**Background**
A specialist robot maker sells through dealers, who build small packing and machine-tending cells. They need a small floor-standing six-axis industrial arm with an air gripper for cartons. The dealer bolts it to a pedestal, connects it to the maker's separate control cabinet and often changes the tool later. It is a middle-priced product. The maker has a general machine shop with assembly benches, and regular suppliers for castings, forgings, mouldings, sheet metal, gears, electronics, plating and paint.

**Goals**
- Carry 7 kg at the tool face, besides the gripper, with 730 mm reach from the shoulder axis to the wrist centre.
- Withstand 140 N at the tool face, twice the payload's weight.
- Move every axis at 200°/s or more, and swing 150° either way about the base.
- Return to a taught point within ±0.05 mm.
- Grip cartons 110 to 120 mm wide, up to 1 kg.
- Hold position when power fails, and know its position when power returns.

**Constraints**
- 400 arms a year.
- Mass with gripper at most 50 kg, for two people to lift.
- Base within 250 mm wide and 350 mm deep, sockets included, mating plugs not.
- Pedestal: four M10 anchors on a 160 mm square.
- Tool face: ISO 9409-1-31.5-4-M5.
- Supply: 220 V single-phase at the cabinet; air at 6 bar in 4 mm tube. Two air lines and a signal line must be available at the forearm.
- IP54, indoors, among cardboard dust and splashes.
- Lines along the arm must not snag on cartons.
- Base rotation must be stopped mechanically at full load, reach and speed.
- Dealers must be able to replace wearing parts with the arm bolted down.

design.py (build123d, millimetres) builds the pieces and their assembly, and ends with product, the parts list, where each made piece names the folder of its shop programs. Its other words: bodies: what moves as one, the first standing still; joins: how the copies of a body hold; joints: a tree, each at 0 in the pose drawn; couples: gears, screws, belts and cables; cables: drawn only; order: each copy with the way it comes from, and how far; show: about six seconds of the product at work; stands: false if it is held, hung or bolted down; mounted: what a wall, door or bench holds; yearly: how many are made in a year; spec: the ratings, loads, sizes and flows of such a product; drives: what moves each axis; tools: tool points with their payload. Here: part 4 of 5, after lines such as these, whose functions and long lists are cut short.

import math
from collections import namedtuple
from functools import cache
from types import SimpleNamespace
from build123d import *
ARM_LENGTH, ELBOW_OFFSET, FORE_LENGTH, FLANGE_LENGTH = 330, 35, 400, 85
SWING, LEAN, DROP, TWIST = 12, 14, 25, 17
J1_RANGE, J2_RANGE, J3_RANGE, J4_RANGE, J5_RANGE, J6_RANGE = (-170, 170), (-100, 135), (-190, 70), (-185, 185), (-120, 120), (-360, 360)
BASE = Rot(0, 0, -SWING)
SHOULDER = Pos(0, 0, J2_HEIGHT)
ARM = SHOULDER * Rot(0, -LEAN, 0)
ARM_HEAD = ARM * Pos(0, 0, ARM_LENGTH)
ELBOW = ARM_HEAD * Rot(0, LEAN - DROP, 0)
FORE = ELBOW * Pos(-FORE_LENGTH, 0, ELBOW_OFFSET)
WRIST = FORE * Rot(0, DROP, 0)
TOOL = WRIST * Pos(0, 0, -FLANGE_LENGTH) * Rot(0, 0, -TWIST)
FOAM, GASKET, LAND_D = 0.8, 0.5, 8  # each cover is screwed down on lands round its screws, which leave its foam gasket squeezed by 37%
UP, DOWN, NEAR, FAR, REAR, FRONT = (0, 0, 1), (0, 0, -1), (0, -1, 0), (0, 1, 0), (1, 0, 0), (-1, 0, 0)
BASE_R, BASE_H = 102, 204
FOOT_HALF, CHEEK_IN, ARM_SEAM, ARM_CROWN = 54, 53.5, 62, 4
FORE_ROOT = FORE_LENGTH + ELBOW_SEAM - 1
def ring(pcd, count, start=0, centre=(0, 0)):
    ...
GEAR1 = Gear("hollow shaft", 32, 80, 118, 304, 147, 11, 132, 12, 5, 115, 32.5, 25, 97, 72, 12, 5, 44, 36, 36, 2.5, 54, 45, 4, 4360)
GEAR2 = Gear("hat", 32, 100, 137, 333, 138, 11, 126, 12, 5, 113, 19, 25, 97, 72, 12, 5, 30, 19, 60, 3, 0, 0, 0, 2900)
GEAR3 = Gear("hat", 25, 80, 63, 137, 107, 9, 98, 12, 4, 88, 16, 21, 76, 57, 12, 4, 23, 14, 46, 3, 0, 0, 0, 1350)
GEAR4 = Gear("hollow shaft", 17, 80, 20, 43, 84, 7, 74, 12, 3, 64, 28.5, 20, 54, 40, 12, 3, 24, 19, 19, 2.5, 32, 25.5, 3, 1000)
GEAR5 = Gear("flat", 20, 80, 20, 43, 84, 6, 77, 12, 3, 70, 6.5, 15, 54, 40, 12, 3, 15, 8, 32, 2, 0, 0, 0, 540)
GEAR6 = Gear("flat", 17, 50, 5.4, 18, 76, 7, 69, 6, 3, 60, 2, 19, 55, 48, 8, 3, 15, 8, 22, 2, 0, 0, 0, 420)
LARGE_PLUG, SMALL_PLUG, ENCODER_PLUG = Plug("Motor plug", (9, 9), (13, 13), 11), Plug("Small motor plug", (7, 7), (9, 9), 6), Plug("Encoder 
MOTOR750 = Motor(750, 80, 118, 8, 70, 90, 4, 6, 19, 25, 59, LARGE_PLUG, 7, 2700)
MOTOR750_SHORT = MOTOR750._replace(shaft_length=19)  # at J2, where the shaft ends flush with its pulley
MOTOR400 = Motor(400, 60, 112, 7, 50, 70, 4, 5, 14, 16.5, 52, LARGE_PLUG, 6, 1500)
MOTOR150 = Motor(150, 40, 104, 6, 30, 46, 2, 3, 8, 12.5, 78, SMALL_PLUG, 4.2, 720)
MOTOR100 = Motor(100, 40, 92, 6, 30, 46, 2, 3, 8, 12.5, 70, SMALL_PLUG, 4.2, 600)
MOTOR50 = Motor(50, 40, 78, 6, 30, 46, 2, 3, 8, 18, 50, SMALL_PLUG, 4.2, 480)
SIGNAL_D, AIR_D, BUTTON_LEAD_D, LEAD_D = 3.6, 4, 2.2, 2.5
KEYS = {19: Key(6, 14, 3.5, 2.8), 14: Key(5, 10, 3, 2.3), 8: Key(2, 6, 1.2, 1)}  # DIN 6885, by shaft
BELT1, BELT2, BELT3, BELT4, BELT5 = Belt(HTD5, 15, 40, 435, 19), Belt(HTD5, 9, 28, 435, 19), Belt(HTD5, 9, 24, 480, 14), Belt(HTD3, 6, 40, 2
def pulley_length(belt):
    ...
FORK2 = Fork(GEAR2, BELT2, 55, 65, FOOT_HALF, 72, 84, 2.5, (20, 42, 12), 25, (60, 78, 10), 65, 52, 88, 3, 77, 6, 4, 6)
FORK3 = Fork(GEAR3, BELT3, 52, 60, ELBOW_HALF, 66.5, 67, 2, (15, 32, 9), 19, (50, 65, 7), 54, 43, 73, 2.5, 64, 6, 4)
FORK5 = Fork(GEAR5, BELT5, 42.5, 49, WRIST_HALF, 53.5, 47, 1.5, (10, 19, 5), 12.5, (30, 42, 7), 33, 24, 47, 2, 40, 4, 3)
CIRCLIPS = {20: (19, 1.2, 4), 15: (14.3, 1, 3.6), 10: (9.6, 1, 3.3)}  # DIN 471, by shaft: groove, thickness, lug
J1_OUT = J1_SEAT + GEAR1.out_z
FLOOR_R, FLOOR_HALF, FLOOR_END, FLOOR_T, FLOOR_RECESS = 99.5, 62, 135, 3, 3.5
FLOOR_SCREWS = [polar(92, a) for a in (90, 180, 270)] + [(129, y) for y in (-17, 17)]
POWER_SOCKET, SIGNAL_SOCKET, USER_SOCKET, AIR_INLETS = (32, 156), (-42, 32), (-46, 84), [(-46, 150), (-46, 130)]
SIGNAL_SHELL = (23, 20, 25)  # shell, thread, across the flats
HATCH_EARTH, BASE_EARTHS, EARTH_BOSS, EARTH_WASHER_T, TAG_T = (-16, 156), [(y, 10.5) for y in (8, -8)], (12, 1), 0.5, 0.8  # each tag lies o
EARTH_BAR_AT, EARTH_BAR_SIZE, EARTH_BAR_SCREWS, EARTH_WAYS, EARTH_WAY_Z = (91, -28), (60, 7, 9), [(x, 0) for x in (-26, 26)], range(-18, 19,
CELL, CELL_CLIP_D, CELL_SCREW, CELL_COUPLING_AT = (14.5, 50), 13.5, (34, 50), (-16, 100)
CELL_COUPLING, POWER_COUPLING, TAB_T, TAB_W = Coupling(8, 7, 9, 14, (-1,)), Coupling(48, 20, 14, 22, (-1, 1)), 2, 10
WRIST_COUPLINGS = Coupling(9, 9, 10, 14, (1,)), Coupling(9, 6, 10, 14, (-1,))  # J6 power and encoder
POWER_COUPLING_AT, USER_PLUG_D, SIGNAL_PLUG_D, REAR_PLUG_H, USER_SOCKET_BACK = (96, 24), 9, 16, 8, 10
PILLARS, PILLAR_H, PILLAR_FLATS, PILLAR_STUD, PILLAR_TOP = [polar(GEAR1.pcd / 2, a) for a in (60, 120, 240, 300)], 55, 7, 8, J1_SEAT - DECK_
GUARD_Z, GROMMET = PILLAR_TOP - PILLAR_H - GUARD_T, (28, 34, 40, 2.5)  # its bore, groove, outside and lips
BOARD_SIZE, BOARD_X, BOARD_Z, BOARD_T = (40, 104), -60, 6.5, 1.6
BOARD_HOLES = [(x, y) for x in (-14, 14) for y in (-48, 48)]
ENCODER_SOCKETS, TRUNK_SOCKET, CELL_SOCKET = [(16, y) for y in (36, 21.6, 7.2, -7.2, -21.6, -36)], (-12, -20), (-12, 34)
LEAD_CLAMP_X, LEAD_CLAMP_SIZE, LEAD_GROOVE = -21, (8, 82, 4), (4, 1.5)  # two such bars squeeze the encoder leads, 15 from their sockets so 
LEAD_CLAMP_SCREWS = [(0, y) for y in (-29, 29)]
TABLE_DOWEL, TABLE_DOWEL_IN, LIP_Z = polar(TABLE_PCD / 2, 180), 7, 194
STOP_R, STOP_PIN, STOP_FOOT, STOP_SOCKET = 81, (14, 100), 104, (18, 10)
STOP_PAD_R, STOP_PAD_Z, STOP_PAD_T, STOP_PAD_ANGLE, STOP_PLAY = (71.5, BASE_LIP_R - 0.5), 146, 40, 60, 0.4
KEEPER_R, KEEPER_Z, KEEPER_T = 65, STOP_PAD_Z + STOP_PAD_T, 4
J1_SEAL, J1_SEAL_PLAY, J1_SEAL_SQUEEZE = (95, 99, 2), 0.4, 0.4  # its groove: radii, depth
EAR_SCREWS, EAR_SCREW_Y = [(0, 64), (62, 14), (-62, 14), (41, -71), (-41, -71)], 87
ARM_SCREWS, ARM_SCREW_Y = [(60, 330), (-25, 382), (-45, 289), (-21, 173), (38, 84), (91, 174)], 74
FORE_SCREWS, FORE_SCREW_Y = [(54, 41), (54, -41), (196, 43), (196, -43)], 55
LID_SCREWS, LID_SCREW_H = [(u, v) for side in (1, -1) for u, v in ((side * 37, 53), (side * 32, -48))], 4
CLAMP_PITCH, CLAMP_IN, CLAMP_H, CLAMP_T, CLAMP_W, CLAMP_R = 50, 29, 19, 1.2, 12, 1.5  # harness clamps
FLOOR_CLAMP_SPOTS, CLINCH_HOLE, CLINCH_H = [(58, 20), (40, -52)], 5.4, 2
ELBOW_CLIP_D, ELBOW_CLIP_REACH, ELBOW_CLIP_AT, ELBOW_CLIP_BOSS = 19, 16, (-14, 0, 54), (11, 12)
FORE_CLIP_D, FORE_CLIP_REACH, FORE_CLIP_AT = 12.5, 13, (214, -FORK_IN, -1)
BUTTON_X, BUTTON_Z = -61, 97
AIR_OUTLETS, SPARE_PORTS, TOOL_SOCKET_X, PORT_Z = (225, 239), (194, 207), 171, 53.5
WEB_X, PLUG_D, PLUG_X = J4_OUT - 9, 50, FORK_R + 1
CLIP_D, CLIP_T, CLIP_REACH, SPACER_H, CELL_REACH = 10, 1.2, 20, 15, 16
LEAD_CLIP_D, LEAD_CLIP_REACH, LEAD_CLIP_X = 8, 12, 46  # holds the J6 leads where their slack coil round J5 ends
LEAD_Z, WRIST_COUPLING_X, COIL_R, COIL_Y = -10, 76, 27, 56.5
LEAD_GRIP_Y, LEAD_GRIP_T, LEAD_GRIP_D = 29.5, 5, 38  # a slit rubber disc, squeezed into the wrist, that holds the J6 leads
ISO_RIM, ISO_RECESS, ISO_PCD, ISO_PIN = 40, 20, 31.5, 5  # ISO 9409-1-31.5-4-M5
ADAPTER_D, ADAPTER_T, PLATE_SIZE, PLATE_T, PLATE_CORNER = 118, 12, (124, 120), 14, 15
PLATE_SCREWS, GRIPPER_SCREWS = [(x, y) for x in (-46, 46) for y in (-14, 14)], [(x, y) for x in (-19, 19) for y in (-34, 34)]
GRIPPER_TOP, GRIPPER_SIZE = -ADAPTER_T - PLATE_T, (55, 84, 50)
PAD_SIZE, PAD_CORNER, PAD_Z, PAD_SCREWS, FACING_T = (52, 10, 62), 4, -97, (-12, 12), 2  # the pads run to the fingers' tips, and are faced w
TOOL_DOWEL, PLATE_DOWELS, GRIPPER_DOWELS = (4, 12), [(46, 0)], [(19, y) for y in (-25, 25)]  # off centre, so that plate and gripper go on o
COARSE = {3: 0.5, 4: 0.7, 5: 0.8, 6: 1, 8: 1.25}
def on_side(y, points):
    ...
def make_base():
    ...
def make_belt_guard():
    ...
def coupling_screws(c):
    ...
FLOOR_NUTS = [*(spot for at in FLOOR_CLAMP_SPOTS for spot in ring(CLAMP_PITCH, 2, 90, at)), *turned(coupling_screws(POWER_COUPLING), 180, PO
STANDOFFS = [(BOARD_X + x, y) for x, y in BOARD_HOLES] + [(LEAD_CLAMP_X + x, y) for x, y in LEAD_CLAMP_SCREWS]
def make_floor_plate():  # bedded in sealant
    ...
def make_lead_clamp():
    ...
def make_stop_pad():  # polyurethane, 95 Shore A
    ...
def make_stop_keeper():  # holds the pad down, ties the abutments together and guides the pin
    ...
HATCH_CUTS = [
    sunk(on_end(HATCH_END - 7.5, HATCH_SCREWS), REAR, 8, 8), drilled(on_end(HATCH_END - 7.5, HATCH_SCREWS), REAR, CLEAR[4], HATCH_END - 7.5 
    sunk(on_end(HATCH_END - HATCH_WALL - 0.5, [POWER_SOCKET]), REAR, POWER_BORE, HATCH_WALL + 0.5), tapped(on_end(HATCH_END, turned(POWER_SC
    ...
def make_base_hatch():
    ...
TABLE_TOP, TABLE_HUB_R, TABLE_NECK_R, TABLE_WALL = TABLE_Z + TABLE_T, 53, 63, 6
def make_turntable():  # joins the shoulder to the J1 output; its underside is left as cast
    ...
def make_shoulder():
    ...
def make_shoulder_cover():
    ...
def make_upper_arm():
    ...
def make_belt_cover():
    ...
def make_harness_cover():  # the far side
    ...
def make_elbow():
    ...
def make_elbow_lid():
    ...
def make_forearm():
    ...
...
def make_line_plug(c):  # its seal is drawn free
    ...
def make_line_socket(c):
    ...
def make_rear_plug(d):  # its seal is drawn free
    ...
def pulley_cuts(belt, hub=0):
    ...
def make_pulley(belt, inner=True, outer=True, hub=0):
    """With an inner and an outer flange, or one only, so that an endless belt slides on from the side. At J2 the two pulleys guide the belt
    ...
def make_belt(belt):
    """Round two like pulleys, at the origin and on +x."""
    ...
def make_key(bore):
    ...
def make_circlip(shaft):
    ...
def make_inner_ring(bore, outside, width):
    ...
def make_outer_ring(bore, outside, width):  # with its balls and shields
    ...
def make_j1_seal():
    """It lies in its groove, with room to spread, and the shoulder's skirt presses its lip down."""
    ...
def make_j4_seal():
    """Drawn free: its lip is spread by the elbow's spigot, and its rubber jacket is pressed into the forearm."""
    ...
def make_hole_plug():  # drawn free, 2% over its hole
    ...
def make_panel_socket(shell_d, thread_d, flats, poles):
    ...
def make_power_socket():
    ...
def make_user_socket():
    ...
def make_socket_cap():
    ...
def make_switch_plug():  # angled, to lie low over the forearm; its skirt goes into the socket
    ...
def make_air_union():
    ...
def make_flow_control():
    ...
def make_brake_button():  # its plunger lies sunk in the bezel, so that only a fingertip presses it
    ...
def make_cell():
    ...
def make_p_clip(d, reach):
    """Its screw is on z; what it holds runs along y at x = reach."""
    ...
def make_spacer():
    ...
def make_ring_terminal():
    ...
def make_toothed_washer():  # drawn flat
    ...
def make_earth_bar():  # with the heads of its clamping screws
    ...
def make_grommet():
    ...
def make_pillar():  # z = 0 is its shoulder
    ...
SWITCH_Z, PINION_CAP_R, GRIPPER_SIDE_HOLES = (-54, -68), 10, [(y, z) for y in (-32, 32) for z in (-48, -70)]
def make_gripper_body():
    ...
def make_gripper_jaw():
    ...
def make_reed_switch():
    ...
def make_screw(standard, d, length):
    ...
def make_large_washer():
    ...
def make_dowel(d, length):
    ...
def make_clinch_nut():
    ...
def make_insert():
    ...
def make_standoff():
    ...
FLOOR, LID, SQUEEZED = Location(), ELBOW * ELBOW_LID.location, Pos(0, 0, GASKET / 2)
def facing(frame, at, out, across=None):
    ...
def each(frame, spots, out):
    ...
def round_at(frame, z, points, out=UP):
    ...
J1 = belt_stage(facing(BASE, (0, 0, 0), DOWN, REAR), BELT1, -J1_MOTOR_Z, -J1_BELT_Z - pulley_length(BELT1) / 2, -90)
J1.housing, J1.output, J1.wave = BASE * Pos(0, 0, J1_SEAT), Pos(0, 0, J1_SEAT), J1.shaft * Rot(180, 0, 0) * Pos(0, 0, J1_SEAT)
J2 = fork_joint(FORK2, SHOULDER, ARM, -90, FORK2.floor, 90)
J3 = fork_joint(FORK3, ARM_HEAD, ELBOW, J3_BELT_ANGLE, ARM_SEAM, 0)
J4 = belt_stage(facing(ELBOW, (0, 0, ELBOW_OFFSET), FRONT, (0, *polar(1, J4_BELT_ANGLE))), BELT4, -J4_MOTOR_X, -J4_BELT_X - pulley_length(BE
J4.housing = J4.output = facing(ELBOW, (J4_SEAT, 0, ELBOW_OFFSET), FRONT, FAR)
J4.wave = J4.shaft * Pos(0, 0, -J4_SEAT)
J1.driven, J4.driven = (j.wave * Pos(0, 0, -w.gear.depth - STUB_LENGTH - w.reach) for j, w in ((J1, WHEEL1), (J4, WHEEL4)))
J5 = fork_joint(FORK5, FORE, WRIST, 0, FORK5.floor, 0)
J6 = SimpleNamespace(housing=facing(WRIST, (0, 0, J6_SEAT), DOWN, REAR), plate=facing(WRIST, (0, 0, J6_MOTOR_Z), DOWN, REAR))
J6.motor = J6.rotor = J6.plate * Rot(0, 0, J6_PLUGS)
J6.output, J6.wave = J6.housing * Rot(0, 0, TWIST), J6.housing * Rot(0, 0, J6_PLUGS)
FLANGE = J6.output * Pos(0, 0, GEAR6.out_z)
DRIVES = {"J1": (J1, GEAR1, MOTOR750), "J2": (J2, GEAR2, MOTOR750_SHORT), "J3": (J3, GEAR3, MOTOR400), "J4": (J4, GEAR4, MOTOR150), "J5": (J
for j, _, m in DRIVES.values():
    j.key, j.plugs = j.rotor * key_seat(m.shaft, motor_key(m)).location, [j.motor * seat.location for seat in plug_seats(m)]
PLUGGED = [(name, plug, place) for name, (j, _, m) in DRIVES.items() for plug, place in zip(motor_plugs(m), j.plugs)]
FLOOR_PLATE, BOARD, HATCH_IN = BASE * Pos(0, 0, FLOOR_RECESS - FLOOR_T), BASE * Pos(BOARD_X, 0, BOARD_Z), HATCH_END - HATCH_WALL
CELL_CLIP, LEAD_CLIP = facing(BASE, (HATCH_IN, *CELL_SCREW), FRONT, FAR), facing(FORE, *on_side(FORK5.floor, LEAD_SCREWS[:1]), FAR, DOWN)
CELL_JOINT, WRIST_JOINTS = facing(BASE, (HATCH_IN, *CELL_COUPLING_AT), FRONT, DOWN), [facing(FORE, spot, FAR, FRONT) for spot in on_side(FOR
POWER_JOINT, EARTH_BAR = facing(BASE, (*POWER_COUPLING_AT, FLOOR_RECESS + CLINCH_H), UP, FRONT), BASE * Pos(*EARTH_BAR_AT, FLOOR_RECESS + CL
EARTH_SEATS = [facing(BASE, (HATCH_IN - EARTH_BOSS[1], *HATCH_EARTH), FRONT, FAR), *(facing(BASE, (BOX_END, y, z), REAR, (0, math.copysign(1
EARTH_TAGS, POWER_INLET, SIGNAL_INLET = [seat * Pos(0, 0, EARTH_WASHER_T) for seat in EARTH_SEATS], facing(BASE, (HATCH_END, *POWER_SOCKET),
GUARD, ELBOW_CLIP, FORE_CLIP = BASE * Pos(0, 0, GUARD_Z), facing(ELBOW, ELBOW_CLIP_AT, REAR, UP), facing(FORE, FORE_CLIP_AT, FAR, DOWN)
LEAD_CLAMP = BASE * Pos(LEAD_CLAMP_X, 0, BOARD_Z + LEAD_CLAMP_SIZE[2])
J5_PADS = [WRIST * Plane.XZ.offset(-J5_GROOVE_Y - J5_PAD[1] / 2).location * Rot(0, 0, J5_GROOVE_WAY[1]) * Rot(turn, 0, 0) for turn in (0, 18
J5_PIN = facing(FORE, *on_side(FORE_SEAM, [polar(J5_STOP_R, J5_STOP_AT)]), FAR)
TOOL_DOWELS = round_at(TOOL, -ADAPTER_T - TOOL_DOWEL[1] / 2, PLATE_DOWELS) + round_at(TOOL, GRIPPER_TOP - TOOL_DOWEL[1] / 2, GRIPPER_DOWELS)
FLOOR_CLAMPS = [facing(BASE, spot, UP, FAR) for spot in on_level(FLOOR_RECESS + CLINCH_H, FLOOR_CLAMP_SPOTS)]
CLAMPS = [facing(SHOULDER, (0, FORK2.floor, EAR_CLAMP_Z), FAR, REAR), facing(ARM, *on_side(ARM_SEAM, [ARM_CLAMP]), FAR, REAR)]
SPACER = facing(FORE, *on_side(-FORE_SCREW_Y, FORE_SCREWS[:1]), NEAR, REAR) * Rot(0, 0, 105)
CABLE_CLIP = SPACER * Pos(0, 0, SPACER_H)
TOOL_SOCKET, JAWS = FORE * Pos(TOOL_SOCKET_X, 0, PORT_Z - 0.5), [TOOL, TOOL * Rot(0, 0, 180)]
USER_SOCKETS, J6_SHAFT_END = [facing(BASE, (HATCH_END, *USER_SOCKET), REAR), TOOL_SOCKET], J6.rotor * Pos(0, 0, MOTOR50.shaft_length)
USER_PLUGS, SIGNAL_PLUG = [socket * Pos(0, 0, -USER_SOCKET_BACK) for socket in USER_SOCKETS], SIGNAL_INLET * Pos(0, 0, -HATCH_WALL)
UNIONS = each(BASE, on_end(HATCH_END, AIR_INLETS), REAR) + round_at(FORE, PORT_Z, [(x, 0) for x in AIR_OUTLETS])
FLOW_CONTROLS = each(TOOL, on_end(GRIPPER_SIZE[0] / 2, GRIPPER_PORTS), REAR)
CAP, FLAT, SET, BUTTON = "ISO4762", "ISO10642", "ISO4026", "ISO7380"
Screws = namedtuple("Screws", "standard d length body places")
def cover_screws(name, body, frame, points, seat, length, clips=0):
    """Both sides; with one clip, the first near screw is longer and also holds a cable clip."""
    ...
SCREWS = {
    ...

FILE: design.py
    "Harness socket screw": Screws(CAP, 4, 6, "base", round_at(POWER_JOINT, TAB_T, coupling_screws(POWER_COUPLING))), "Earth bar screw": Screws(CAP, 4, 12, "base", round_at(EARTH_BAR, EARTH_BAR_SIZE[2], EARTH_BAR_SCREWS)),
    "Elbow clip screw": Screws(CAP, 4, 10, "elbow", [ELBOW_CLIP * Pos(0, 0, 2 * CLIP_T)]), "Loop clip screw": Screws(CAP, 4, 10, "forearm", [FORE_CLIP * Pos(0, 0, 2 * CLIP_T)]),
    "Lead clamp screw": Screws(CAP, 3, 12, "base", round_at(LEAD_CLAMP, LEAD_CLAMP_SIZE[2], LEAD_CLAMP_SCREWS)),
    "Floor screw": Screws(FLAT, 4, 10, "base", round_at(FLOOR_PLATE, 0, FLOOR_SCREWS, DOWN)), "Board screw": Screws(CAP, 3, 6, "base", round_at(BOARD, BOARD_T, BOARD_HOLES)),
    "Hatch screw": Screws(CAP, 4, 40, "base", each(BASE, HATCH_CUTS[0].spots, REAR)), "Cell screw": Screws(CAP, 4, 8, "base", [CELL_CLIP * Pos(0, 0, 2 * CLIP_T)]), "Earth screw": Screws(CAP, 4, 8, "base", [tag * Pos(0, 0, TAG_T) for tag in EARTH_TAGS]),
    "Floor clamp screw": Screws(CAP, 4, 6, "base", [place for clamp in FLOOR_CLAMPS for place in round_at(clamp, CLAMP_T, ring(CLAMP_PITCH, 2))]), "Lead clip screw": Screws(CAP, 4, 8, "forearm", [LEAD_CLIP * Pos(0, 0, 2 * CLIP_T)]),
    "Shoulder clamp screw": Screws(CAP, 4, 8, "shoulder", round_at(CLAMPS[0], CLAMP_T, ring(CLAMP_PITCH, 2))),
    "Arm clamp screw": Screws(CAP, 4, 8, "upper arm", round_at(CLAMPS[1], CLAMP_T, ring(CLAMP_PITCH, 2))),
    **cover_screws("Shoulder", "shoulder", SHOULDER, EAR_SCREWS, EAR_SCREW_Y, 25), **cover_screws("Arm", "upper arm", ARM, ARM_SCREWS, ARM_SCREW_Y, 20), **cover_screws("Forearm", "forearm", FORE, FORE_SCREWS, FORE_SCREW_Y, 10, 1),
    "Lid screw": Screws(CAP, 4, 12, "elbow", round_at(LID, LID_SCREW_H, LID_SCREWS)), "Port plug": Screws(SET, 5, 6, "forearm", round_at(FORE, PORT_Z + 1, [(x, 0) for x in SPARE_PORTS])),
    "Adapter screw": Screws(CAP, 5, 16, "flange", round_at(TOOL, -ADAPTER_GRIP, ring(ISO_PCD, 4, 45), DOWN)), "Tool plate screw": Screws(CAP, 6, 18, "flange", round_at(TOOL, -ADAPTER_T - PLATE_GRIP, PLATE_SCREWS, DOWN)),
    "Gripper screw": Screws(CAP, 5, 16, "flange", round_at(TOOL, GRIPPER_TOP + PLATE_GRIP, GRIPPER_SCREWS)),
    **{f"{side} finger screw": Screws(CAP, 6, 16, f"{side.lower()} jaw", each(jaw, FINGER_CUTS[0].spots, NEAR)) for side, jaw in zip(("Near", "Far"), JAWS)},
    **{f"{side} pad screw": Screws(CAP, 5, 16, f"{side.lower()} jaw", each(jaw, FINGER_CUTS[3].spots, NEAR)) for side, jaw in zip(("Near", "Far"), JAWS)},
}


def screws(name):
    s = SCREWS[name]
    return [(place, make_screw(s.standard, s.d, s.length)) for place in s.places]


# ---------------------------------------------------------------- cable ways
def point(frame, at):
    return (frame * Pos(at)).position


def toward(frame, way):
    return (point(frame, way) - frame.position).normalized()


def bends(corners, radius):
    """(body, point, direction) at both ends of a way, and before and after each of its rounded corners. The radius is one for all, or a list."""
    runs = [b - a for (_, a), (_, b) in zip(corners, corners[1:])]
    stations = [(*corners[0], runs[0].normalized())]
    for (body, at), a, b, r in zip(corners[1:], runs, runs[1:], radius if isinstance(radius, list) else [radius] * len(runs)):
        reach = r * math.tan(math.radians(a.get_angle(b)) / 2)
        stations += [(body, at - a.normalized() * reach, a.normalized()), (body, at + b.normalized() * reach, b.normalized())]
    return stations + [(*corners[-1], runs[-1].normalized())]


def on(body, frame, *points):
    return [(body, point(frame, at)) for at in points]


def fixed(body, frame, way, *points):
    """Stations where a lead ends, or is held straight."""
    return [(body, point(frame, at), toward(frame, way)) for at in points]


# The harness: up through the guard's grommet and the J1 tube, under the far covers and through the middle of J2, J3 and J4. It is held on both sides of each of these joints,
# and twists in the free length between: 380 for J1, 400 for J2, 320 for J3, with a loop under the harness cover, and 420 for J4, with a loop in the elbow and one in the forearm.
# Each corner has its radius, and the direction across which the bundle lies flat after it; where it has none, the bundle runs on untwisted.
EAR_RUN, ARM_RUN, CLIP_RUN = FORK2.floor + 9.5, ARM_SEAM + 10, FORE_CLIP_AT[1] + CLIP_T + FORE_CLIP_D / 2
ELBOW_RUN, FORE_RUN = (ELBOW_CLIP_AT[0] + CLIP_T + ELBOW_CLIP_D / 2, ELBOW_CLIP_AT[2] + ELBOW_CLIP_REACH), FORE_CLIP_AT[2] - FORE_CLIP_REACH
HARNESS = [
    ("base", FLOOR, (-1.5, 0, GUARD_Z), 0, REAR), ("shoulder", FLOOR, (-1.5, 0, 190), 23, REAR), ("shoulder", FLOOR, (0, EAR_RUN, 245), 23, REAR), ("shoulder", SHOULDER, (0, EAR_RUN, 0), 23, REAR),
    ("upper arm", ARM, (0, 20, 0), 23, REAR), ("upper arm", ARM, (32, 20, 108), 23, REAR), ("upper arm", ARM, (32, ARM_RUN, 108), 23, REAR),
    ("upper arm", ARM_HEAD, (37, ARM_RUN, 43), 21, None), ("upper arm", ARM_HEAD, (-6, ARM_RUN, 43), 21, None), ("upper arm", ARM_HEAD, (-6, ARM_RUN, -1), 20, None),
    ("elbow", ELBOW, (ELBOW_RUN[0], 30, 4), 20, None), ("elbow", ELBOW, (ELBOW_RUN[0], 30, ELBOW_RUN[1]), 20, None), ("elbow", ELBOW, (ELBOW_RUN[0], -26, ELBOW_RUN[1]), 18, None),
    ("elbow", ELBOW, (48, -12, 67), 18, None), ("elbow", ELBOW, (50, 0, ELBOW_OFFSET), 18, None),
    ("forearm", FORE, (262, 0, 0), 25, None), ("forearm", FORE, (180, 16, FORE_RUN), 22, None), ("forearm", FORE, (180, CLIP_RUN, FORE_RUN), 22, None), ("forearm", FORE, (FORE_CLIP_AT[0] + 6, CLIP_RUN, FORE_RUN), 0, None),
]
# Where leads leave it: on which leg, and how far along. Those for the elbow and the forearm leave only after their link's clip
BRANCHES = {"shoulder": (0, 115), "upper arm": (3, 5), "elbow": (11, 15.5), "forearm": (17, 17.5)}
# Each lead in the bundle (across, through), and in its clamp on the floor (across, up)
LANES = {"J2 power": ((10.9, 0), (-10.5, 3.5)), "J3 power": ((-7.6, 4.6), (11, 3)), "J4 power": ((6.6, 3.8), (-4.5, 2.1)), "J5 power": ((-2.2, 3.8), (5, 2.1)), "J6 power": ((2.2, 3.8), (0, 2.1)),
         "J2 encoder": ((0, -7.2), None), "J3 encoder": ((-6.6, -3.8), None), "J4 encoder": ((6.6, -3.8), None), "J5 encoder": ((-2.2, -3.8), None), "J6 encoder": ((2.2, -3.8), None),
         "button out": ((0, 6.6), (2.5, 5)), "button back": ((4.4, 6.6), (-2.2, 5)), "air 1": ((-4.4, 0), (2, 2)), "air 2": ((4.4, 0), (11, 2)), "user": ((0, 0), (6.5, 2)), "trunk": (None, (-11, 3)), "cell": (None, (-5, 1.3))}
# How each lead runs from one place where it is held to the next: so far straight on, round these corners in the frame of the link that it comes to, and so far straight in. Bends are of three diameters.
# All that ends on the hatch has a service loop, on which the hatch can be drawn back by 100 mm or more
ROUTES = {
    "J1 power": [(22, (53, 44, 40), (85, 46, 86), (114, 47, 107), 11)],
    "J1 encoder": [(20, (53, 51, 45), (63, 52, 57), (87, 54, 86), 4)],
    "J2 power": [(7, 14), (6, (23, -1, -248), (72, -3, -172), 30)],
    "J2 encoder": [(7, (0, 1, 14), 10), (3, (2, -8, -265), (56, -8, -174), 15)],
    "J3 power": [(38, 18), (5, (-8, 3, 29), 12)],
    "J3 encoder": [(10, (-6, -2, 19), (-9, -8, 26), 2), (20, (3, 9, 32), 4)],
    "J4 power": [(22, 10), (18, (7, -16, 53), (30, 7, 41), (34, 9, 35), 2)],
    "J4 encoder": [(19, 7), (6, (-11, -21, 63), (23, -7, 31), 5)],
    "J5 power": [(33, 14), (2, (249, -29, -7), (223, 19, -16), 3)],
    "J5 encoder": [(10, 4), (3, (239, -34, -21), (198, 15, -19), 3)],
    "J6 power": [(28, 12), (7, (235, -19, -15), (210, 14, -17), 51)],
    "J6 encoder": [(34, (14, -18, 20), 6), (7, (234, -25, -29), (136, 44, -23), 19)],
    "button out": [(24, 4), (2, (2, -20, 62), (-6, -24, 67), (-21, -17, 71), 2)],
    "button back": [(25, 3), (2, (-12, -15, 61), 2)],
    "air 1": [(58, (109, -46, 133), (115, -43, 120), (157, -55, 69), 42), (8, (11, -39, 14), 14), (5, (233, -36, -4), 6)],
    "air 2": [(12, (100, -50, 120), (153, -50, 69), (146, -49, 24), 59), (8, (7, 1, 22), 5), (14, (237, -21, -2), 4)],
    "user": [(18, (122, -45, 88), (107, -60, 100), (126, -51, 119), (156, -41, 84), (157, -56, 65), (132, -50, 31), 59), (12, (7, -1, 13), 6), (6, (242, -39, -6), (232, -31, 8), (179, -4, 23), 9)],
    "trunk": [(12, (55, -54, 37), (63, -4, 29), (107, -34, 20), (67, -58, 12), 6), (6, (20, -60, 11), (-40, -34, 30), 24)],
    "cell": [(20, (170, -15, 51), (169, -5, 19), (166, 0, 10), (116, 13, 30), (104, -55, 15), 18), (15, (-46, 3, 28), (-58, 17, 30), 15)],
    "cell tail": [(4, (166, 14, 104), (167, -8, 118), 5)],
    "tail 1": [(13, (161, -36, 128), (164, 10, 76), (161, 20, 32), 10)],
    "tail 2": [(13, (161, -3, 136), (162, -14, 128), (170, 9, 73), 58)],
    "tail 3": [(18, (170, -2, 137), (170, 13, 87), (166, 34, 20), 20)],
    "hatch earth": [(10, 3)],
    "base earth": [(16, (138, 44, 157), (160, 40, 93), (165, 39, 70), (153, 45, 62), (131, 51, 53), (95, 59, 38), (102, 49, 31), 5)],
    "bar earth": [(14, (123, -21, 26), (131, -25, 33), 9)],
}
LINKS = {"base": BASE, "shoulder": SHOULDER, "upper arm": ARM, "elbow": ELBOW, "forearm": FORE}
TAIL_D, TRUNK_D, CORE_D, TAIL_PINS, EARTH_PINS = 4.2, 6, 1.6, [(-8, 5), (0, -2), (8, -8)], [(-5, 14), (14, 5)]


@cache
def bundle():
    """The harness's stations, each with the direction across it."""
    stations = bends([(body, point(frame, at)) for body, frame, at, _, _ in HARNESS], [r for _, _, _, r, _ in HARNESS[1:]])
    laid = []
    for k, (body, at, way) in enumerate(stations):
        _, frame, _, _, wide = HARNESS[k // 2]
        if wide:
            across = toward(frame, wide)
        else:
            _, _, before, across = laid[-1]
            across -= (before + way) * (across.dot(way) / (1 + before.dot(way)))
        laid.append((body, at, way, way.cross(across).cross(way).normalized()))
    return laid


def in_harness(name, link):
    """One lead's stations in the bundle, as far as its branch."""
    (u, v), (leg, run) = LANES[name][0], BRANCHES[link]
    stations = [(body, at + across * u + way.cross(across) * v, way) for body, at, way, across in bundle()[:2 * leg + 1]]
    return stations + [(link, stations[-1][1] + stations[-1][2] * run, stations[-1][2])]


def in_clamp(name, k):
    """Forward through a clamp on the floor; the first of these is the harness socket's, and its leads begin there."""
    (u, v), (x, y) = LANES[name][1], FLOOR_CLAMP_SPOTS[k]
    return fixed("base", BASE, FRONT, *((at, y + u, FLOOR_RECESS + CLINCH_H + v) for at in (x + CLAMP_W / 2 if k else POWER_COUPLING_AT[0] - POWER_COUPLING.socket, x - CLAMP_W / 2)))


def cable(d, finish, stations):
    stations = [s for s, before in zip(stations, [None, *stations]) if not before or (s[1] - before[1]).length > 0.2]
    return {"d": d, "finish": finish, "through": [[body, [round(v, 2) for v in at], [round(v, 3) for v in way]] for body, at, way in stations]}


def lead(name, d, finish, *held):
    """A lead through the places where it is held, each a list of stations."""
    stations = held[0]
    for (out, *corners, into), after in zip(ROUTES[name], held[1:]):
        (_, start, way), (body, end, last) = stations[-1], after[0]
        stations = stations + bends([(body, start), (body, start + way * out), *on(body, LINKS[body], *corners), (body, end - last * into), (body, end)], 3 * d)[1:-1] + after
    return cable(d, finish, stations)


def draped(corners):
    """A cable that hangs through these points."""
    spots = [at for _, at in corners]
    return [(body, at, ((spots[min(k + 1, len(spots) - 1)] - at).normalized() + (at - spots[max(k - 1, 0)]).normalized() if 0 < k < len(spots) - 1 else spots[max(k, 1)] - spots[max(k, 1) - 1]).normalized()) for k, (body, at) in enumerate(corners)]


def from_board(axis):
    x, y = ENCODER_SOCKETS[int(axis[1]) - 1]
    return fixed("base", BOARD, REAR, (x + 4, y, LEAD_CLAMP_SIZE[2]), (LEAD_CLAMP_X - BOARD_X + LEAD_CLAMP_SIZE[0] / 2, y, LEAD_CLAMP_SIZE[2]))


def lead_kinds(m):
    return (m.lead, "orange rubber"), (SIGNAL_D, "green rubber")


def motor_ends(axis, link):
    """The J1 leads enter their plugs from below, and those of J6 end at the two plugs under the far forearm cover."""
    j, _, m = DRIVES[axis]
    if axis == "J1":
        return [fixed(link, place, FRONT, (plug.body[0] / 2, 0, plug.high / 2 - 1)) for plug, place in zip(motor_plugs(m), j.plugs)]
    if axis == "J6":
        return [fixed(link, place, REAR, (-c.plug, 0, c.high / 2)) for c, place in zip(WRIST_COUPLINGS, WRIST_JOINTS)]
    return [fixed(link, place, DOWN, (0, 0, plug.high)) for plug, place in zip(motor_plugs(m), j.plugs)]


def motor_leads(axis, link):
    """Power lead and encoder lead, to the link in which they end."""
    names, rises = (f"{axis} power", f"{axis} encoder"), link in BRANCHES
    starts = in_clamp(names[0], 0) if rises else fixed("base", POWER_JOINT, REAR, (POWER_COUPLING.socket, -18, 6)), from_board(axis)
    return [lead(name, *kind, start, *([in_harness(name, link)] if rises else []), end) for name, kind, start, end in zip(names, lead_kinds(DRIVES[axis][2]), starts, motor_ends(axis, link))]


def wrist_lead(k):
    """From the J6 motor through the J5 journal, and in a slack coil under the far cover to the clip and its socket."""
    top, side, c = J6.plugs[k] * Pos(0, 0, motor_plugs(MOTOR50)[k].high), (0.5 - k) * MOTOR50.lead, WRIST_COUPLINGS[k]
    x, _, z = (FORE.inverse() * top).position
    r, y, end = COIL_R + side, FORK5.floor + CLIP_T + LEAD_CLIP_D / 2, (WRIST_COUPLING_X - c.socket, FORK5.floor + c.high / 2 + k, LEAD_Z - 1.5 * side)
    coil = on_side(COIL_Y, [(x, z), (x, r)]) + on_side(y, [(-r, r), (-r, -r), (10 + side / 2, -r), (LEAD_CLIP_X - 12 + side / 2, LEAD_Z - side), (LEAD_CLIP_X + 7, LEAD_Z - side)])
    return bends([("wrist", top.position), *on("forearm", FORE, *coil, end)], 3 * lead_kinds(MOTOR50)[k][0])


def from_power(u, v):
    return fixed("base", BASE, FRONT, (HATCH_IN, POWER_SOCKET[0] + u, POWER_SOCKET[1] + v))


def into_tag(k):
    return fixed("base", EARTH_TAGS[k], FRONT, (15, 0, 2))


def earth_core(k):
    """A motor lead's earth core, out of the side of the harness socket's back shell to the bar."""
    (x, y, z), hole = (POWER_COUPLING_AT[0] - POWER_COUPLING.socket + 2 + 3 * k, POWER_COUPLING_AT[1] - POWER_COUPLING.wide / 2, 15), point(EARTH_BAR, (EARTH_WAYS[k], 0, EARTH_WAY_Z))
    return bends([*on("base", BASE, (x, y, z), (x, y - 8, z)), ("base", hole + toward(EARTH_BAR, FAR) * 9), ("base", hole)], 3 * CORE_D)


def in_clip(along):
    return point(CABLE_CLIP, (CLIP_REACH, along, CLIP_D / 2 + CLIP_T))


SLEEVE_START, SLEEVE_END = ("forearm", in_clip(-12)), (-2, -94, -128)  # the spiral wrap begins behind its clip on the forearm, and ends in front of the near finger
SLEEVE = [
    SLEEVE_START, ("forearm", in_clip(9)), *on("forearm", SHOULDER, (-482, -80, 205), (-505, -82, 147)),
    *on("flange", SHOULDER, (-517, -84, 71), (-512, -86, 11)), *on("flange", TOOL, (-16, -94, -116), SLEEVE_END),
]

if __name__ == "__main__":
    assembly = Compound(children=[
        BASE * make_base(),  # Base
        FLOOR_PLATE * make_floor_plate(),  # Floor plate

        *[place * make_standoff() for place in round_at(FLOOR_PLATE, 0, STANDOFFS)],  # Standoff
        *[place * make_clinch_nut() for place in round_at(BASE, FLOOR_RECESS, FLOOR_NUTS)],  # Clinch nut
        *[place * make_pillar() for place in round_at(BASE, PILLAR_TOP, PILLARS, DOWN)],  # Pillar
        GUARD * make_belt_guard(),  # Belt guard
        GUARD * make_grommet(),  # Grommet
        POWER_JOINT * make_line_socket(POWER_COUPLING),  # Harness socket
        POWER_JOINT * make_line_plug(POWER_COUPLING),  # Harness plug
        EARTH_BAR * make_earth_bar(),  # Earth bar
        BOARD * make_encoder_board(),  # Encoder board
        *[LEAD_CLAMP * Rot(turn, 0, 0) * make_lead_clamp() for turn in (0, 180)],  # Lead clamp
        BASE * make_base_hatch(),  # Base hatch
        BASE * HATCH_SEAT.location * SQUEEZED * make_hatch_gasket(),  # Hatch gasket
        POWER_INLET * make_power_socket(),  # Power socket
        SIGNAL_INLET * make_panel_socket(*SIGNAL_SHELL, 19),  # Signal socket
        SIGNAL_PLUG * make_rear_plug(SIGNAL_PLUG_D),  # Signal plug
        *[place * make_rear_plug(USER_PLUG_D) for place in USER_PLUGS],  # User plug
        *[place * make_user_socket() for place in USER_SOCKETS],  # User socket
        USER_SOCKETS[0] * Pos(0, 0, 16) * make_socket_cap(),  # Socket cap
        TOOL_SOCKET * Pos(0, 0, 16) * make_switch_plug(),  # Switch plug
        *[place * make_air_union() for place in UNIONS],  # Air union
        CELL_CLIP * make_p_clip(CELL_CLIP_D, CELL_REACH),  # Cell clip
        facing(CELL_CLIP, (CELL_REACH, 0, CELL_CLIP_D / 2 + CLIP_T), FAR) * make_cell(),  # Cell
        CELL_JOINT * make_line_plug(CELL_COUPLING),  # Cell plug
        CELL_JOINT * make_line_socket(CELL_COUPLING),  # Cell socket
        *[place * make_ring_terminal() for place in EARTH_TAGS],  # Earth tag
        *[place * make_toothed_washer() for place in EARTH_SEATS],  # Earth washer
        BASE * Pos(0, 0, STOP_PAD_Z) * make_stop_pad(),  # J1 stop pad
        BASE * Pos(-STOP_R, 0, STOP_FOOT) * make_dowel(*STOP_PIN),  # J1 stop pin
        BASE * Pos(0, 0, KEEPER_Z) * make_stop_keeper(),  # J1 stop keeper
        BASE * Pos(0, 0, BASE_H - J1_SEAL[2]) * make_j1_seal(),  # J1 seal
        J1.housing * make_reducer_housing(GEAR1),  # J1 reducer housing
        J1.output * make_reducer_output(GEAR1),  # J1 flexspline
        J1.wave * make_wave_generator(GEAR1),  # J1 wave generator
        J1.motor * make_motor_stator(MOTOR750),  # J1 motor stator
        J1.motor * make_motor_brake(MOTOR750),  # J1 motor brake
        J1.motor * make_motor_encoder(MOTOR750),  # J1 motor encoder
        J1.rotor * make_motor_rotor(MOTOR750),  # J1 motor rotor
        J1.key * make_key(MOTOR750.shaft),  # J1 motor key
        J1.plate * make_j1_plate(),  # J1 plate
        J1.pulley * make_pulley(BELT1),  # J1 motor pulley
        J1.belt * make_belt(BELT1),  # J1 belt
        J1.driven * make_j1_wheel(),  # J1 wheel
        Pos(0, 0, J1_OUT) * make_j1_tube(),  # J1 tube
        FLOOR * make_turntable(),  # Turntable
        Pos(*TABLE_DOWEL, TABLE_TOP - TABLE_DOWEL_IN) * make_dowel(6, 16),  # Shoulder dowel

        SHOULDER * make_shoulder(),  # Shoulder
        *[SHOULDER * Rot(0, 0, turn) * make_shoulder_cover() for turn in (0, 180)],  # Shoulder cover
        *[SHOULDER * Rot(0, 0, turn) * EAR_SEAT.location * SQUEEZED * make_shoulder_gasket() for turn in (0, 180)],  # Shoulder gasket
        *[SHOULDER * Rot(0, 0, turn) * make_edge_seal() for turn in (0, 180)],  # Edge seal
        J2.housing * make_reducer_housing(GEAR2),  # J2 reducer housing
        J2.output * make_reducer_output(GEAR2),  # J2 flexspline
        J2.wave * make_wave_generator(GEAR2),  # J2 wave generator
        J2.motor * make_motor_stator(MOTOR750),  # J2 motor stator
        J2.motor * make_motor_brake(MOTOR750),  # J2 motor brake
        J2.motor * make_motor_encoder(MOTOR750),  # J2 motor encoder
        J2.rotor * make_motor_rotor(MOTOR750_SHORT),  # J2 motor rotor
        J2.key * make_key(MOTOR750.shaft),  # J2 motor key
        J2.plate * make_j2_plate(),  # J2 plate
        J2.pulley * make_pulley(BELT2, outer=False),  # J2 motor pulley
        J2.belt * make_belt(BELT2),  # J2 belt
        J2.driven * make_pulley(BELT2, inner=False, hub=FORK2.hub),  # J2 input pulley
        J2.shaft * make_j2_shaft(),  # J2 shaft
        *[place * make_key(BELT2.bore) for place in J2.keys],  # J2 shaft key
        J2.circlip * make_circlip(FORK2.shaft_bearing[0]),  # J2 circlip
        J2.bearing * make_inner_ring(*FORK2.shaft_bearing),  # J2 shaft bearing inner
        J2.bearing * make_outer_ring(*FORK2.shaft_bearing),  # J2 shaft bearing outer
        J2.near * make_j2_bush(),  # J2 bush
        J2.far * make_j2_journal(),  # J2 journal
        J2.support * make_inner_ring(*FORK2.support),  # J2 support inner
        J2.support * make_outer_ring(*FORK2.support),  # J2 support outer

        ARM * make_upper_arm(),  # Upper arm
        ARM * make_belt_cover(),  # Belt cover
        ARM * make_harness_cover(),  # Harness cover
        *[ARM * seat.location * SQUEEZED * make_arm_gasket() for seat in (ARM_SEAT, Plane.XZ.offset(-ARM_SEAM - GASKET))],  # Arm gasket
        *[place * make_harness_clamp() for place in CLAMPS + FLOOR_CLAMPS],  # Harness clamp
        J3.housing * make_reducer_housing(GEAR3),  # J3 reducer housing
        J3.output * make_reducer_output(GEAR3),  # J3 flexspline
        J3.wave * make_wave_generator(GEAR3),  # J3 wave generator
        J3.motor * make_motor_stator(MOTOR400),  # J3 motor stator
        J3.motor * make_motor_brake(MOTOR400),  # J3 motor brake
        J3.motor * make_motor_encoder(MOTOR400),  # J3 motor encoder
        J3.rotor * make_motor_rotor(MOTOR400),  # J3 motor rotor
        J3.key * make_key(MOTOR400.shaft),  # J3 motor key
        J3.plate * make_j3_plate(),  # J3 plate
        J3.pulley * make_pulley(BELT3),  # J3 motor pulley
        J3.belt * make_belt(BELT3),  # J3 belt
        J3.driven * make_pulley(BELT3, outer=False),  # J3 input pulley
        J3.shaft * make_j3_shaft(),  # J3 shaft
        *[place * make_key(BELT3.bore) for place in J3.keys],  # J3 shaft key
        J3.circlip * make_circlip(FORK3.shaft_bearing[0]),  # J3 circlip
        J3.bearing * make_inner_ring(*FORK3.shaft_bearing),  # J3 shaft bearing inner
        J3.bearing * make_outer_ring(*FORK3.shaft_bearing),  # J3 shaft bearing outer
        J3.near * make_j3_bush(),  # J3 bush
        J3.far * make_j3_journal(),  # J3 journal
        J3.support * make_inner_ring(*FORK3.support),  # J3 support inner
        J3.support * make_outer_ring(*FORK3.support),  # J3 support outer

        ELBOW * make_elbow(),  # Elbow
        LID * make_elbow_lid(),  # Elbow lid
        LID * SQUEEZED * make_lid_gasket(),  # Lid gasket
        ELBOW * Pos(BUTTON_X, 0, BUTTON_Z) * make_brake_button(),  # Brake button
        ELBOW_CLIP * make_p_clip(ELBOW_CLIP_D, ELBOW_CLIP_REACH),  # Elbow clip
        J4.housing * make_reducer_housing(GEAR4),  # J4 reducer housing
        J4.output * make_reducer_output(GEAR4),  # J4 flexspline
        J4.wave * make_wave_generator(GEAR4),  # J4 wave generator
        J4.motor * make_motor_stator(MOTOR150),  # J4 motor stator
        J4.motor * make_motor_brake(MOTOR150),  # J4 motor brake
        J4.motor * make_motor_encoder(MOTOR150),  # J4 motor encoder
        J4.rotor * make_motor_rotor(MOTOR150),  # J4 motor rotor
        J4.key * make_key(MOTOR150.shaft),  # J4 motor key
        J4.plate * make_j4_plate(),  # J4 plate
        J4.pulley * make_pulley(BELT4),  # J4 motor pulley
        J4.belt * make_belt(BELT4),  # J4 belt
        J4.driven * make_j4_wheel(),  # J4 wheel
        J4.output * Pos(0, 0, GEAR4.out_z) * make_j4_tube(),  # J4 tube
        facing(FORE, (FORE_ROOT, 0, 0), FRONT) * make_j4_seal(),  # J4 seal

        FORE * make_forearm(),  # Forearm
        *[FORE * Rot(turn, 0, 0) * make_forearm_cover() for turn in (0, 180)],  # Forearm cover
        *[FORE * Rot(turn, 0, 0) * FORE_SEAT.location * SQUEEZED * make_forearm_gasket() for turn in (0, 180)],  # Forearm gasket
        facing(FORE, (PLUG_X, 0, 0), FRONT) * make_hole_plug(),  # Hole plug
        LEAD_CLIP * make_p_clip(LEAD_CLIP_D, LEAD_CLIP_REACH),  # Lead clip
        FORE_CLIP * make_p_clip(FORE_CLIP_D, FORE_CLIP_REACH),  # Loop clip
        WRIST_JOINTS[0] * make_line_plug(WRIST_COUPLINGS[0]),  # Wrist power plug
        WRIST_JOINTS[0] * make_line_socket(WRIST_COUPLINGS[0]),  # Wrist power socket
        WRIST_JOINTS[1] * make_line_plug(WRIST_COUPLINGS[1]),  # Wrist signal plug
        WRIST_JOINTS[1] * make_line_socket(WRIST_COUPLINGS[1]),  # Wrist signal socket
        J5_PIN * make_j5_stop_pin(),  # J5 stop pin
        J5.housing * make_reducer_housing(GEAR5),  # J5 reducer housing
        J5.output * make_reducer_output(GEAR5),  # J5 flexspline
        J5.wave * make_wave_generator(GEAR5),  # J5 wave generator
        J5.motor * make_motor_stator(MOTOR100),  # J5 motor stator
        J5.motor * make_motor_brake(MOTOR100),  # J5 motor brake
        J5.motor * make_motor_encoder(MOTOR100),  # J5 motor encoder
        J5.rotor * make_motor_rotor(MOTOR100),  # J5 motor rotor
        J5.key * make_key(MOTOR100.shaft),  # J5 motor key
        J5.plate * make_j5_plate(),  # J5 plate
        J5.pulley * make_pulley(BELT5),  # J5 motor pulley
        J5.belt * make_belt(BELT5),  # J5 belt
        J5.driven * make_pulley(BELT5, outer=False),  # J5 input pulley
        J5.shaft * make_j5_shaft(),  # J5 shaft
        *[place * make_key(BELT5.bore) for place in J5.keys],  # J5 shaft key
        J5.circlip * make_circlip(FORK5.shaft_bearing[0]),  # J5 circlip
        J5.bearing * make_inner_ring(*FORK5.shaft_bearing),  # J5 shaft bearing inner
        J5.bearing * make_outer_ring(*FORK5.shaft_bearing),  # J5 shaft bearing outer
        J5.near * make_j5_bush(),  # J5 bush
        J5.far * make_j5_journal(),  # J5 journal
        J5.support * make_inner_ring(*FORK5.support),  # J5 support inner
        J5.support * make_outer_ring(*FORK5.support),  # J5 support outer

        WRIST * make_wrist(),  # Wrist
        facing(WRIST, (0, LEAD_GRIP_Y + LEAD_GRIP_T, 0), NEAR, REAR) * make_lead_grip(),  # Lead grip
        *[place * make_j5_stop_pad() for place in J5_PADS],  # J5 stop pad
        J6.housing * make_reducer_housing(GEAR6),  # J6 reducer housing
        J6.output * make_reducer_output(GEAR6),  # J6 flexspline
        J6.wave * make_wave_generator(GEAR6),  # J6 wave generator
        J6.motor * make_motor_stator(MOTOR50),  # J6 motor stator
        J6.motor * make_motor_brake(MOTOR50),  # J6 motor brake
        J6.motor * make_motor_encoder(MOTOR50),  # J6 motor encoder
        J6.rotor * make_motor_rotor(MOTOR50),  # J6 motor rotor
        J6.key * make_key(MOTOR50.shaft),  # J6 motor key
        J6_SHAFT_END * make_large_washer(),  # J6 hub washer
        J6.plate * make_j6_adapter(),  # J6 adapter
        J6.housing * make_wrist_ring(),  # Wrist ring
        FLANGE * make_tool_flange(),  # Tool flange

        TOOL * Pos(ISO_PCD / 2, 0, -10) * make_dowel(ISO_PIN, 20),  # Flange dowel
        TOOL * make_tool_adapter(),  # Tool adapter
        TOOL * make_tool_plate(),  # Tool plate
        *[place * make_dowel(*TOOL_DOWEL) for place in TOOL_DOWELS],  # Tool dowel
        TOOL * make_gripper_body(),  # Gripper body
        *[jaw * make_gripper_jaw() for jaw in JAWS],  # Gripper jaw
        *[TOOL * Pos(2 - GRIPPER_SIZE[0] / 2, 0, z) * make_reed_switch() for z in SWITCH_Z],  # Reed switch
        *[place * make_flow_control() for place in FLOW_CONTROLS],  # Flow control
        *[jaw * make_finger() for jaw in JAWS],  # Finger
        *[jaw * make_finger_pad() for jaw in JAWS],  # Finger pad
        *[place * make_insert() for jaw in JAWS for place in each(jaw, PAD_CUTS[0].spots, NEAR)],  # Pad insert
        *[jaw * Plane.XZ.offset(-PAD_Y - PAD_SIZE[1] - FACING_T).location * make_pad_facing() for jaw in JAWS],  # Pad facing

        *[place * make_motor_plug(LARGE_PLUG) for _, plug, place in PLUGGED if plug is LARGE_PLUG],  # Motor plug
        *[place * make_motor_plug(SMALL_PLUG) for _, plug, place in PLUGGED if plug is SMALL_PLUG],  # Small motor plug
        *[place * make_motor_plug(ENCODER_PLUG) for _, plug, place in PLUGGED if plug is ENCODER_PLUG],  # Encoder plug
        SPACER * make_spacer(),  # Clip spacer
        CABLE_CLIP * make_p_clip(CLIP_D, CLIP_REACH),  # Cable clip
        *[place * screw for place, screw in screws("J1 housing screw")],  # J1 housing screw
        *[place * screw for place, screw in screws("J1 output screw")],  # J1 output screw
        *[place * screw for place, screw in screws("J1 motor screw")],  # J1 motor screw
        *[place * screw for place, screw in screws("J1 plate screw")],  # J1 plate screw
        *[place * screw for place, screw in screws("J1 motor set screw")],  # J1 motor set screw
        *[place * screw for place, screw in screws("J1 wheel screw")],  # J1 wheel screw
        *[place * screw for place, screw in screws("J2 housing screw")],  # J2 housing screw
        *[place * screw for place, screw in screws("J2 output screw")],  # J2 output screw
        *[place * screw for place, screw in screws("J2 input set screw")],  # J2 input set screw
        *[place * screw for place, screw in screws("J2 journal screw")],  # J2 journal screw
        *[place * screw for place, screw in screws("J2 motor screw")],  # J2 motor screw
        *[place * screw for place, screw in screws("J2 plate screw")],  # J2 plate screw
        *[place * screw for place, screw in screws("J2 motor set screw")],  # J2 motor set screw
        *[place * screw for place, screw in screws("J3 housing screw")],  # J3 housing screw
        *[place * screw for place, screw in screws("J3 output screw")],  # J3 output screw
        *[place * screw for place, screw in screws("J3 input set screw")],  # J3 input set screw
        *[place * screw for place, screw in screws("J3 journal screw")],  # J3 journal screw
        *[place * screw for place, screw in screws("J3 motor screw")],  # J3 motor screw
        *[place * screw for place, screw in screws("J3 plate screw")],  # J3 plate screw
        *[place * screw for place, screw in screws("J3 motor set screw")],  # J3 motor set screw
        *[place * screw for place, screw in screws("J4 housing screw")],  # J4 housing screw
        *[place * screw for place, screw in screws("J4 output screw")],  # J4 output screw
        *[place * screw for place, screw in screws("J4 motor screw")],  # J4 motor screw
        *[place * screw for place, screw in screws("J4 plate screw")],  # J4 plate screw
        *[place * screw for place, screw in screws("J4 motor set screw")],  # J4 motor set screw
        *[place * screw for place, screw in screws("J4 wheel screw")],  # J4 wheel screw
        *[place * screw for place, screw in screws("J5 housing screw")],  # J5 housing screw
        *[place * screw for place, screw in screws("J5 output screw")],  # J5 output screw
        *[place * screw for place, screw in screws("J5 input set screw")],  # J5 input set screw
        *[place * screw for place, screw in screws("J5 journal screw")],  # J5 journal screw
        *[place * screw for place, screw in screws("J5 motor screw")],  # J5 motor screw
        *[place * screw for place, screw in screws("J5 plate screw")],  # J5 plate screw
        *[place * screw for place, screw in screws("J5 motor set screw")],  # J5 motor set screw
        *[place * screw for place, screw in screws("J6 housing screw")],  # J6 housing screw
        *[place * screw for place, screw in screws("J6 output screw")],  # J6 output screw
        *[place * screw for place, screw in screws("J6 motor screw")],  # J6 motor screw
        *[place * screw for place, screw in screws("J6 hub screw")],  # J6 hub screw
        *[place * screw for place, screw in screws("Shoulder screw")],  # Shoulder screw
        *[place * screw for place, screw in screws("Power socket screw")],  # Power socket screw
        *[place * screw for place, screw in screws("Cell socket screw")],  # Cell socket screw
        *[place * screw for place, screw in screws("Wrist socket screw")],  # Wrist socket screw
        *[place * screw for place, screw in screws("Lead clamp screw")],  # Lead clamp screw
        *[place * screw for place, screw in screws("Guard screw")],  # Guard screw
        *[place * screw for place, screw in screws("Harness socket screw")],  # Harness socket screw
        *[place * screw for place, screw in screws("Earth bar screw")],  # Earth bar screw
        *[place * screw for place, screw in screws("Elbow clip screw")],  # Elbow clip screw
        *[place * screw for place, screw in screws("Loop clip screw")],  # Loop clip screw
        *[place * screw for place, screw in screws("J1 stop screw")],  # J1 stop screw
        *[place * screw for place, screw in screws("Floor screw")],  # Floor screw
        *[place * screw for place, screw in screws("Board screw")],  # Board screw
        *[place * screw for place, screw in screws("Hatch screw")],  # Hatch screw
        *[place * screw for place, screw in screws("Cell screw")],  # Cell screw
        *[place * screw for place, screw in screws("Earth screw")],  # Earth screw
        *[place * screw for place, screw in screws("Floor clamp screw")],  # Floor clamp screw
        *[place * screw for place, screw in screws("Lead clip screw")],  # Lead clip screw
        *[place * screw for place, screw in screws("Shoulder clamp screw")],  # Shoulder clamp screw
        *[place * screw for place, screw in screws("Arm clamp screw")],  # Arm clamp screw
        *[place * screw for place, screw in screws("Shoulder near screw")],  # Shoulder near screw
        *[place * screw for place, screw in screws("Shoulder far screw")],  # Shoulder far screw
        *[place * screw for place, screw in screws("Arm near screw")],  # Arm near screw
        *[place * screw for place, screw in screws("Arm far screw")],  # Arm far screw
        *[place * screw for place, screw in screws("Forearm near screw")],  # Forearm near screw
        *[place * screw for place, screw in screws("Forearm far screw")],  # Forearm far screw
        *[place * screw for place, screw in screws("Forearm clip screw")],  # Forearm clip screw
        *[place * screw for place, screw in screws("Lid screw")],  # Lid screw
        *[place * screw for place, screw in screws("Port plug")],  # Port plug
        *[place * screw for place, screw in screws("Adapter screw")],  # Adapter screw
        *[place * screw for place, screw in screws("Tool plate screw")],  # Tool plate screw
        *[place * screw for place, screw in screws("Gripper screw")],  # Gripper screw
        *[place * screw for place, screw in screws("Near finger screw")],  # Near finger screw
        *[place * screw for place, screw in screws("Far finger screw")],  # Far finger screw
        *[place * screw for place, screw in screws("Near pad screw")],  # Near pad screw
        *[place * screw for place, screw in screws("Far pad screw")],  # Far pad screw
    ])


# ---------------------------------------------------------------- the product
WHITE, BLACK = "#f2f4f2 paint", "#17181a paint"


def made(name, material, finish):
    return {name: {"folder": name.lower().replace(" ", "_"), "material": material, "finish": finish}}


def bought(what, material, finish, grams, threads=(), **more):
    return {"bought": what, "material": material, "finish": finish, "grams": round(grams, 1), **({"threads": list(threads)} if threads else {}), **more}


def thread(d, pitch, z0, z1, male=True):
    return {"male": male, "d": d, "pitch": pitch, "from": [0, 0, z0], "to": [0, 0, z1]}


def tapped_in(cuts):
    return [{"male": False, "d": c.d, "pitch": COARSE[c.d], "from": [round(v, 3) for v in spot], "to": [round(v - c.depth * n, 3) for v, n in zip(spot, c.out)]} for c in cuts for spot in c.spots]


def key_piece(bore):
    k = KEYS[bore]
    return bought(f"parallel key DIN6885 A {k.width} x {k.width} x {k.length}, steel C45", "steel C45", "bright steel", k.width ** 2 * k.length * 0.007)


def drive_pieces(name):
    _, g, m = DRIVES[name]
    gear = f"strain wave reducer size {g.size}, {g.ratio}:1, {g.kind} unit, sealed, with its input and crossed-roller bearings"
    motor = f"AC servo motor {m.watts} W 220 V, {m.frame} mm frame, short shaft {m.shaft} x {m.shaft_length}, 3000 to 5000 rpm, with 24 V brake and 23 bit absolute encoder"
    return {f"{name} reducer housing": bought(gear, "alloy steel", "blackened steel", 0.63 * g.grams), f"{name} flexspline": bought(gear, "alloy steel", "ground steel", 0.21 * g.grams, tapped_in(output_cuts(g))),
            f"{name} wave generator": bought(gear, "alloy steel", "bright steel", 0.16 * g.grams, tapped_in(stub_cuts(g))),
            f"{name} motor stator": bought(motor, "aluminium", "dark grey paint", 0.55 * m.grams, tapped_in(motor_cuts(m))), f"{name} motor rotor": bought(motor, "steel", "ground steel", 0.2 * m.grams, tapped_in(shaft_end_cuts(m))),
            f"{name} motor brake": bought(motor, "steel", "aluminium", 0.2 * m.grams), f"{name} motor encoder": bought(motor, "PBT", "black plastic", 0.05 * m.grams), f"{name} motor key": key_piece(m.shaft)}


def pulley_piece(belt, flanges="two flanges", hub=0):
    return bought(f"timing pulley HTD {belt.form.pitch}M, {belt.teeth} teeth, {belt.width} mm belt, bore {belt.bore} with keyway, {flanges}", "aluminium 6061", "aluminium", 0.0075 * tip_r(belt) ** 2 * pulley_length(belt), tapped_in(pulley_cuts(belt, hub)))


def belt_pieces(name, belt):
    what = f"timing belt round-tooth {belt.form.pitch} mm, {belt.width} wide, endless, {belt.length} long, {belt.length // belt.form.pitch} teeth, HTD, high-torque grade"
    return {f"{name} belt": bought(what, "rubber", "black rubber", 0.0007 * belt.length * belt.width * belt.form.pitch, flexible=True), f"{name} motor pulley": pulley_piece(belt), **made(f"{name} plate", "mild steel S235", "zinc steel")}


def fork_pieces(name, fork, bearing, grams):
    (shaft, *_), (bore, outside, width) = fork.shaft_bearing, fork.support
    groove, t, _ = CIRCLIPS[shaft]
    support = bought(f"thin section bearing {bore} x {outside} x {width}, radial, sealed", "bearing steel", "ground steel", grams / 2)
    return {**belt_pieces(name, fork.belt), f"{name} input pulley": pulley_piece(fork.belt, "one flange and a hub" if fork.hub else "one flange", fork.hub), f"{name} shaft key": key_piece(fork.belt.bore),
            **made(f"{name} bush", "steel C45", "blackened steel"), **made(f"{name} journal", "steel C45", "blackened steel"), **made(f"{name} shaft", "steel C45", "bright steel"),
            f"{name} shaft bearing inner": {"bought": f"BEARING {bearing}"}, f"{name} shaft bearing outer": {"bought": f"BEARING {bearing}"}, f"{name} support inner": support, f"{name} support outer": support,
            f"{name} circlip": bought(f"shaft circlip DIN 471 {shaft} x {t}, groove {groove} x {t + 0.1:.1f}", "spring steel", "blackened spring steel", shaft / 16)}


def copies(*names):
    """All copies of a set of screws; of any other piece the first, unless its number is given."""
    return [copy for name in names for copy in ([f"{name}-{k + 1}" for k in range(len(SCREWS[name].places))] if name in SCREWS else [name if name[-1].isdigit() or name[0] == "@" else f"{name}-1"])]


def of(name, *parts):
    return [f"{name} {part}" for part in parts]


def plugs(name):
    return [f"{plug.name}-{sum(p is plug for _, p, _ in PLUGGED[:k + 1])}" for k, (axis, plug, _) in enumerate(PLUGGED) if axis == name]


def motor_case(name):
    return of(name, "motor stator", "motor brake", "motor encoder") + plugs(name)


def fork_outer(name):
    return motor_case(name) + of(name, "plate", "belt", "flexspline", "bush", "shaft bearing outer", "journal", "support inner")

BODIES = {
    "base": ["Base"],
    "shoulder": ["J1 flexspline", "J1 tube", "Turntable", "Shoulder dowel", "Shoulder", "Shoulder cover-1", "Shoulder cover-2", "Shoulder gasket-1", "Shoulder gasket-2", "Edge seal-1", "Edge seal-2", "Harness clamp-1", *fork_outer("J2")],
    "upper arm": ["Upper arm", "J2 reducer housing", "J2 support outer", "Belt cover", "Harness cover", "Arm gasket-1", "Arm gasket-2", "Harness clamp-2", *fork_outer("J3")],
    "elbow": ["Elbow", "J3 reducer housing", "J3 support outer", "Elbow lid", "Lid gasket", "Brake button", "Elbow clip", *motor_case("J4"), *of("J4", "plate", "belt", "reducer housing")],
    "forearm": ["Forearm", *of("J4", "flexspline", "tube", "seal"), "Forearm cover-1", "Forearm cover-2", "Forearm gasket-1", "Forearm gasket-2", "Hole plug", "Lead clip", "Loop clip", "J5 stop pin",
                *of("Wrist", "power plug", "power socket", "signal plug", "signal socket"), "User plug-2", "User socket-2", "Switch plug", "Air union-3", "Air union-4", "Clip spacer", "Cable clip", *fork_outer("J5")],
    "wrist": ["Wrist", "J5 reducer housing", "J5 support outer", *motor_case("J6"), "J6 adapter", "J6 reducer housing", "Wrist ring", "Lead grip", "J5 stop pad-1", "J5 stop pad-2"],
    "flange": ["J6 flexspline", "Tool flange", "Flange dowel", "Tool adapter", "Tool plate", "Tool dowel-1", "Tool dowel-2", "Tool dowel-3", "Gripper body", "Reed switch-1", "Reed switch-2", "Flow control-1", "Flow control-2"],
    "near jaw": ["Gripper jaw-1", "Finger-1", "Finger pad-1", "Pad facing-1", "Pad insert-1", "Pad insert-2"], "far jaw": ["Gripper jaw-2", "Finger-2", "Finger pad-2", "Pad facing-2", "Pad insert-3", "Pad insert-4"],
    **{f"{name} rotor": of(name, "motor rotor", "motor key", "motor pulley") for name in DRIVES}, "J6 rotor": of("J6", "motor rotor", "motor key", "wave generator", "hub washer"),
    **{f"{name} input": of(name, "wave generator", "wheel") for name in ("J1", "J4")},
    **{f"{name} input": of(name, "wave generator", "shaft", "shaft key-1", "shaft key-2", "circlip", "shaft bearing inner", "input pulley") for name in ("J2", "J3", "J5")},
}
AXES = {
    "J1": ("base", "shoulder", J1.output, J1_RANGE, SWING, 200), "J2": ("shoulder", "upper arm", J2.near, J2_RANGE, LEAN, 240), "J3": ("upper arm", "elbow", J3.near, J3_RANGE, DROP - LEAN, 300),
    "J4": ("elbow", "forearm", J4.output, J4_RANGE, 0, 360), "J5": ("forearm", "wrist", J5.near, J5_RANGE, 90 - DROP, 360), "J6": ("wrist", "flange", J6.output, J6_RANGE, TWIST, 600),
}


def numbers(vector):
    return [round(v, 6) for v in vector]


def hinge(name, stands_on, moves, place, **more):
    return {"name": name, "type": "hinge", "on": stands_on, "moves": moves, "at": numbers(place.position), "axis": numbers(toward(place, UP)), **more}


def axis_joints(name):
    (stands_on, moves, place, (low, high), pose, _), j = AXES[name], DRIVES[name][0]
    inputs = [hinge(f"{name} input", stands_on, f"{name} input", j.wave)] if name != "J6" else []
    return [hinge(name, stands_on, moves, place, range=[low - pose, high - pose]), *inputs, hinge(f"{name} rotor", stands_on, f"{name} rotor", j.rotor)]
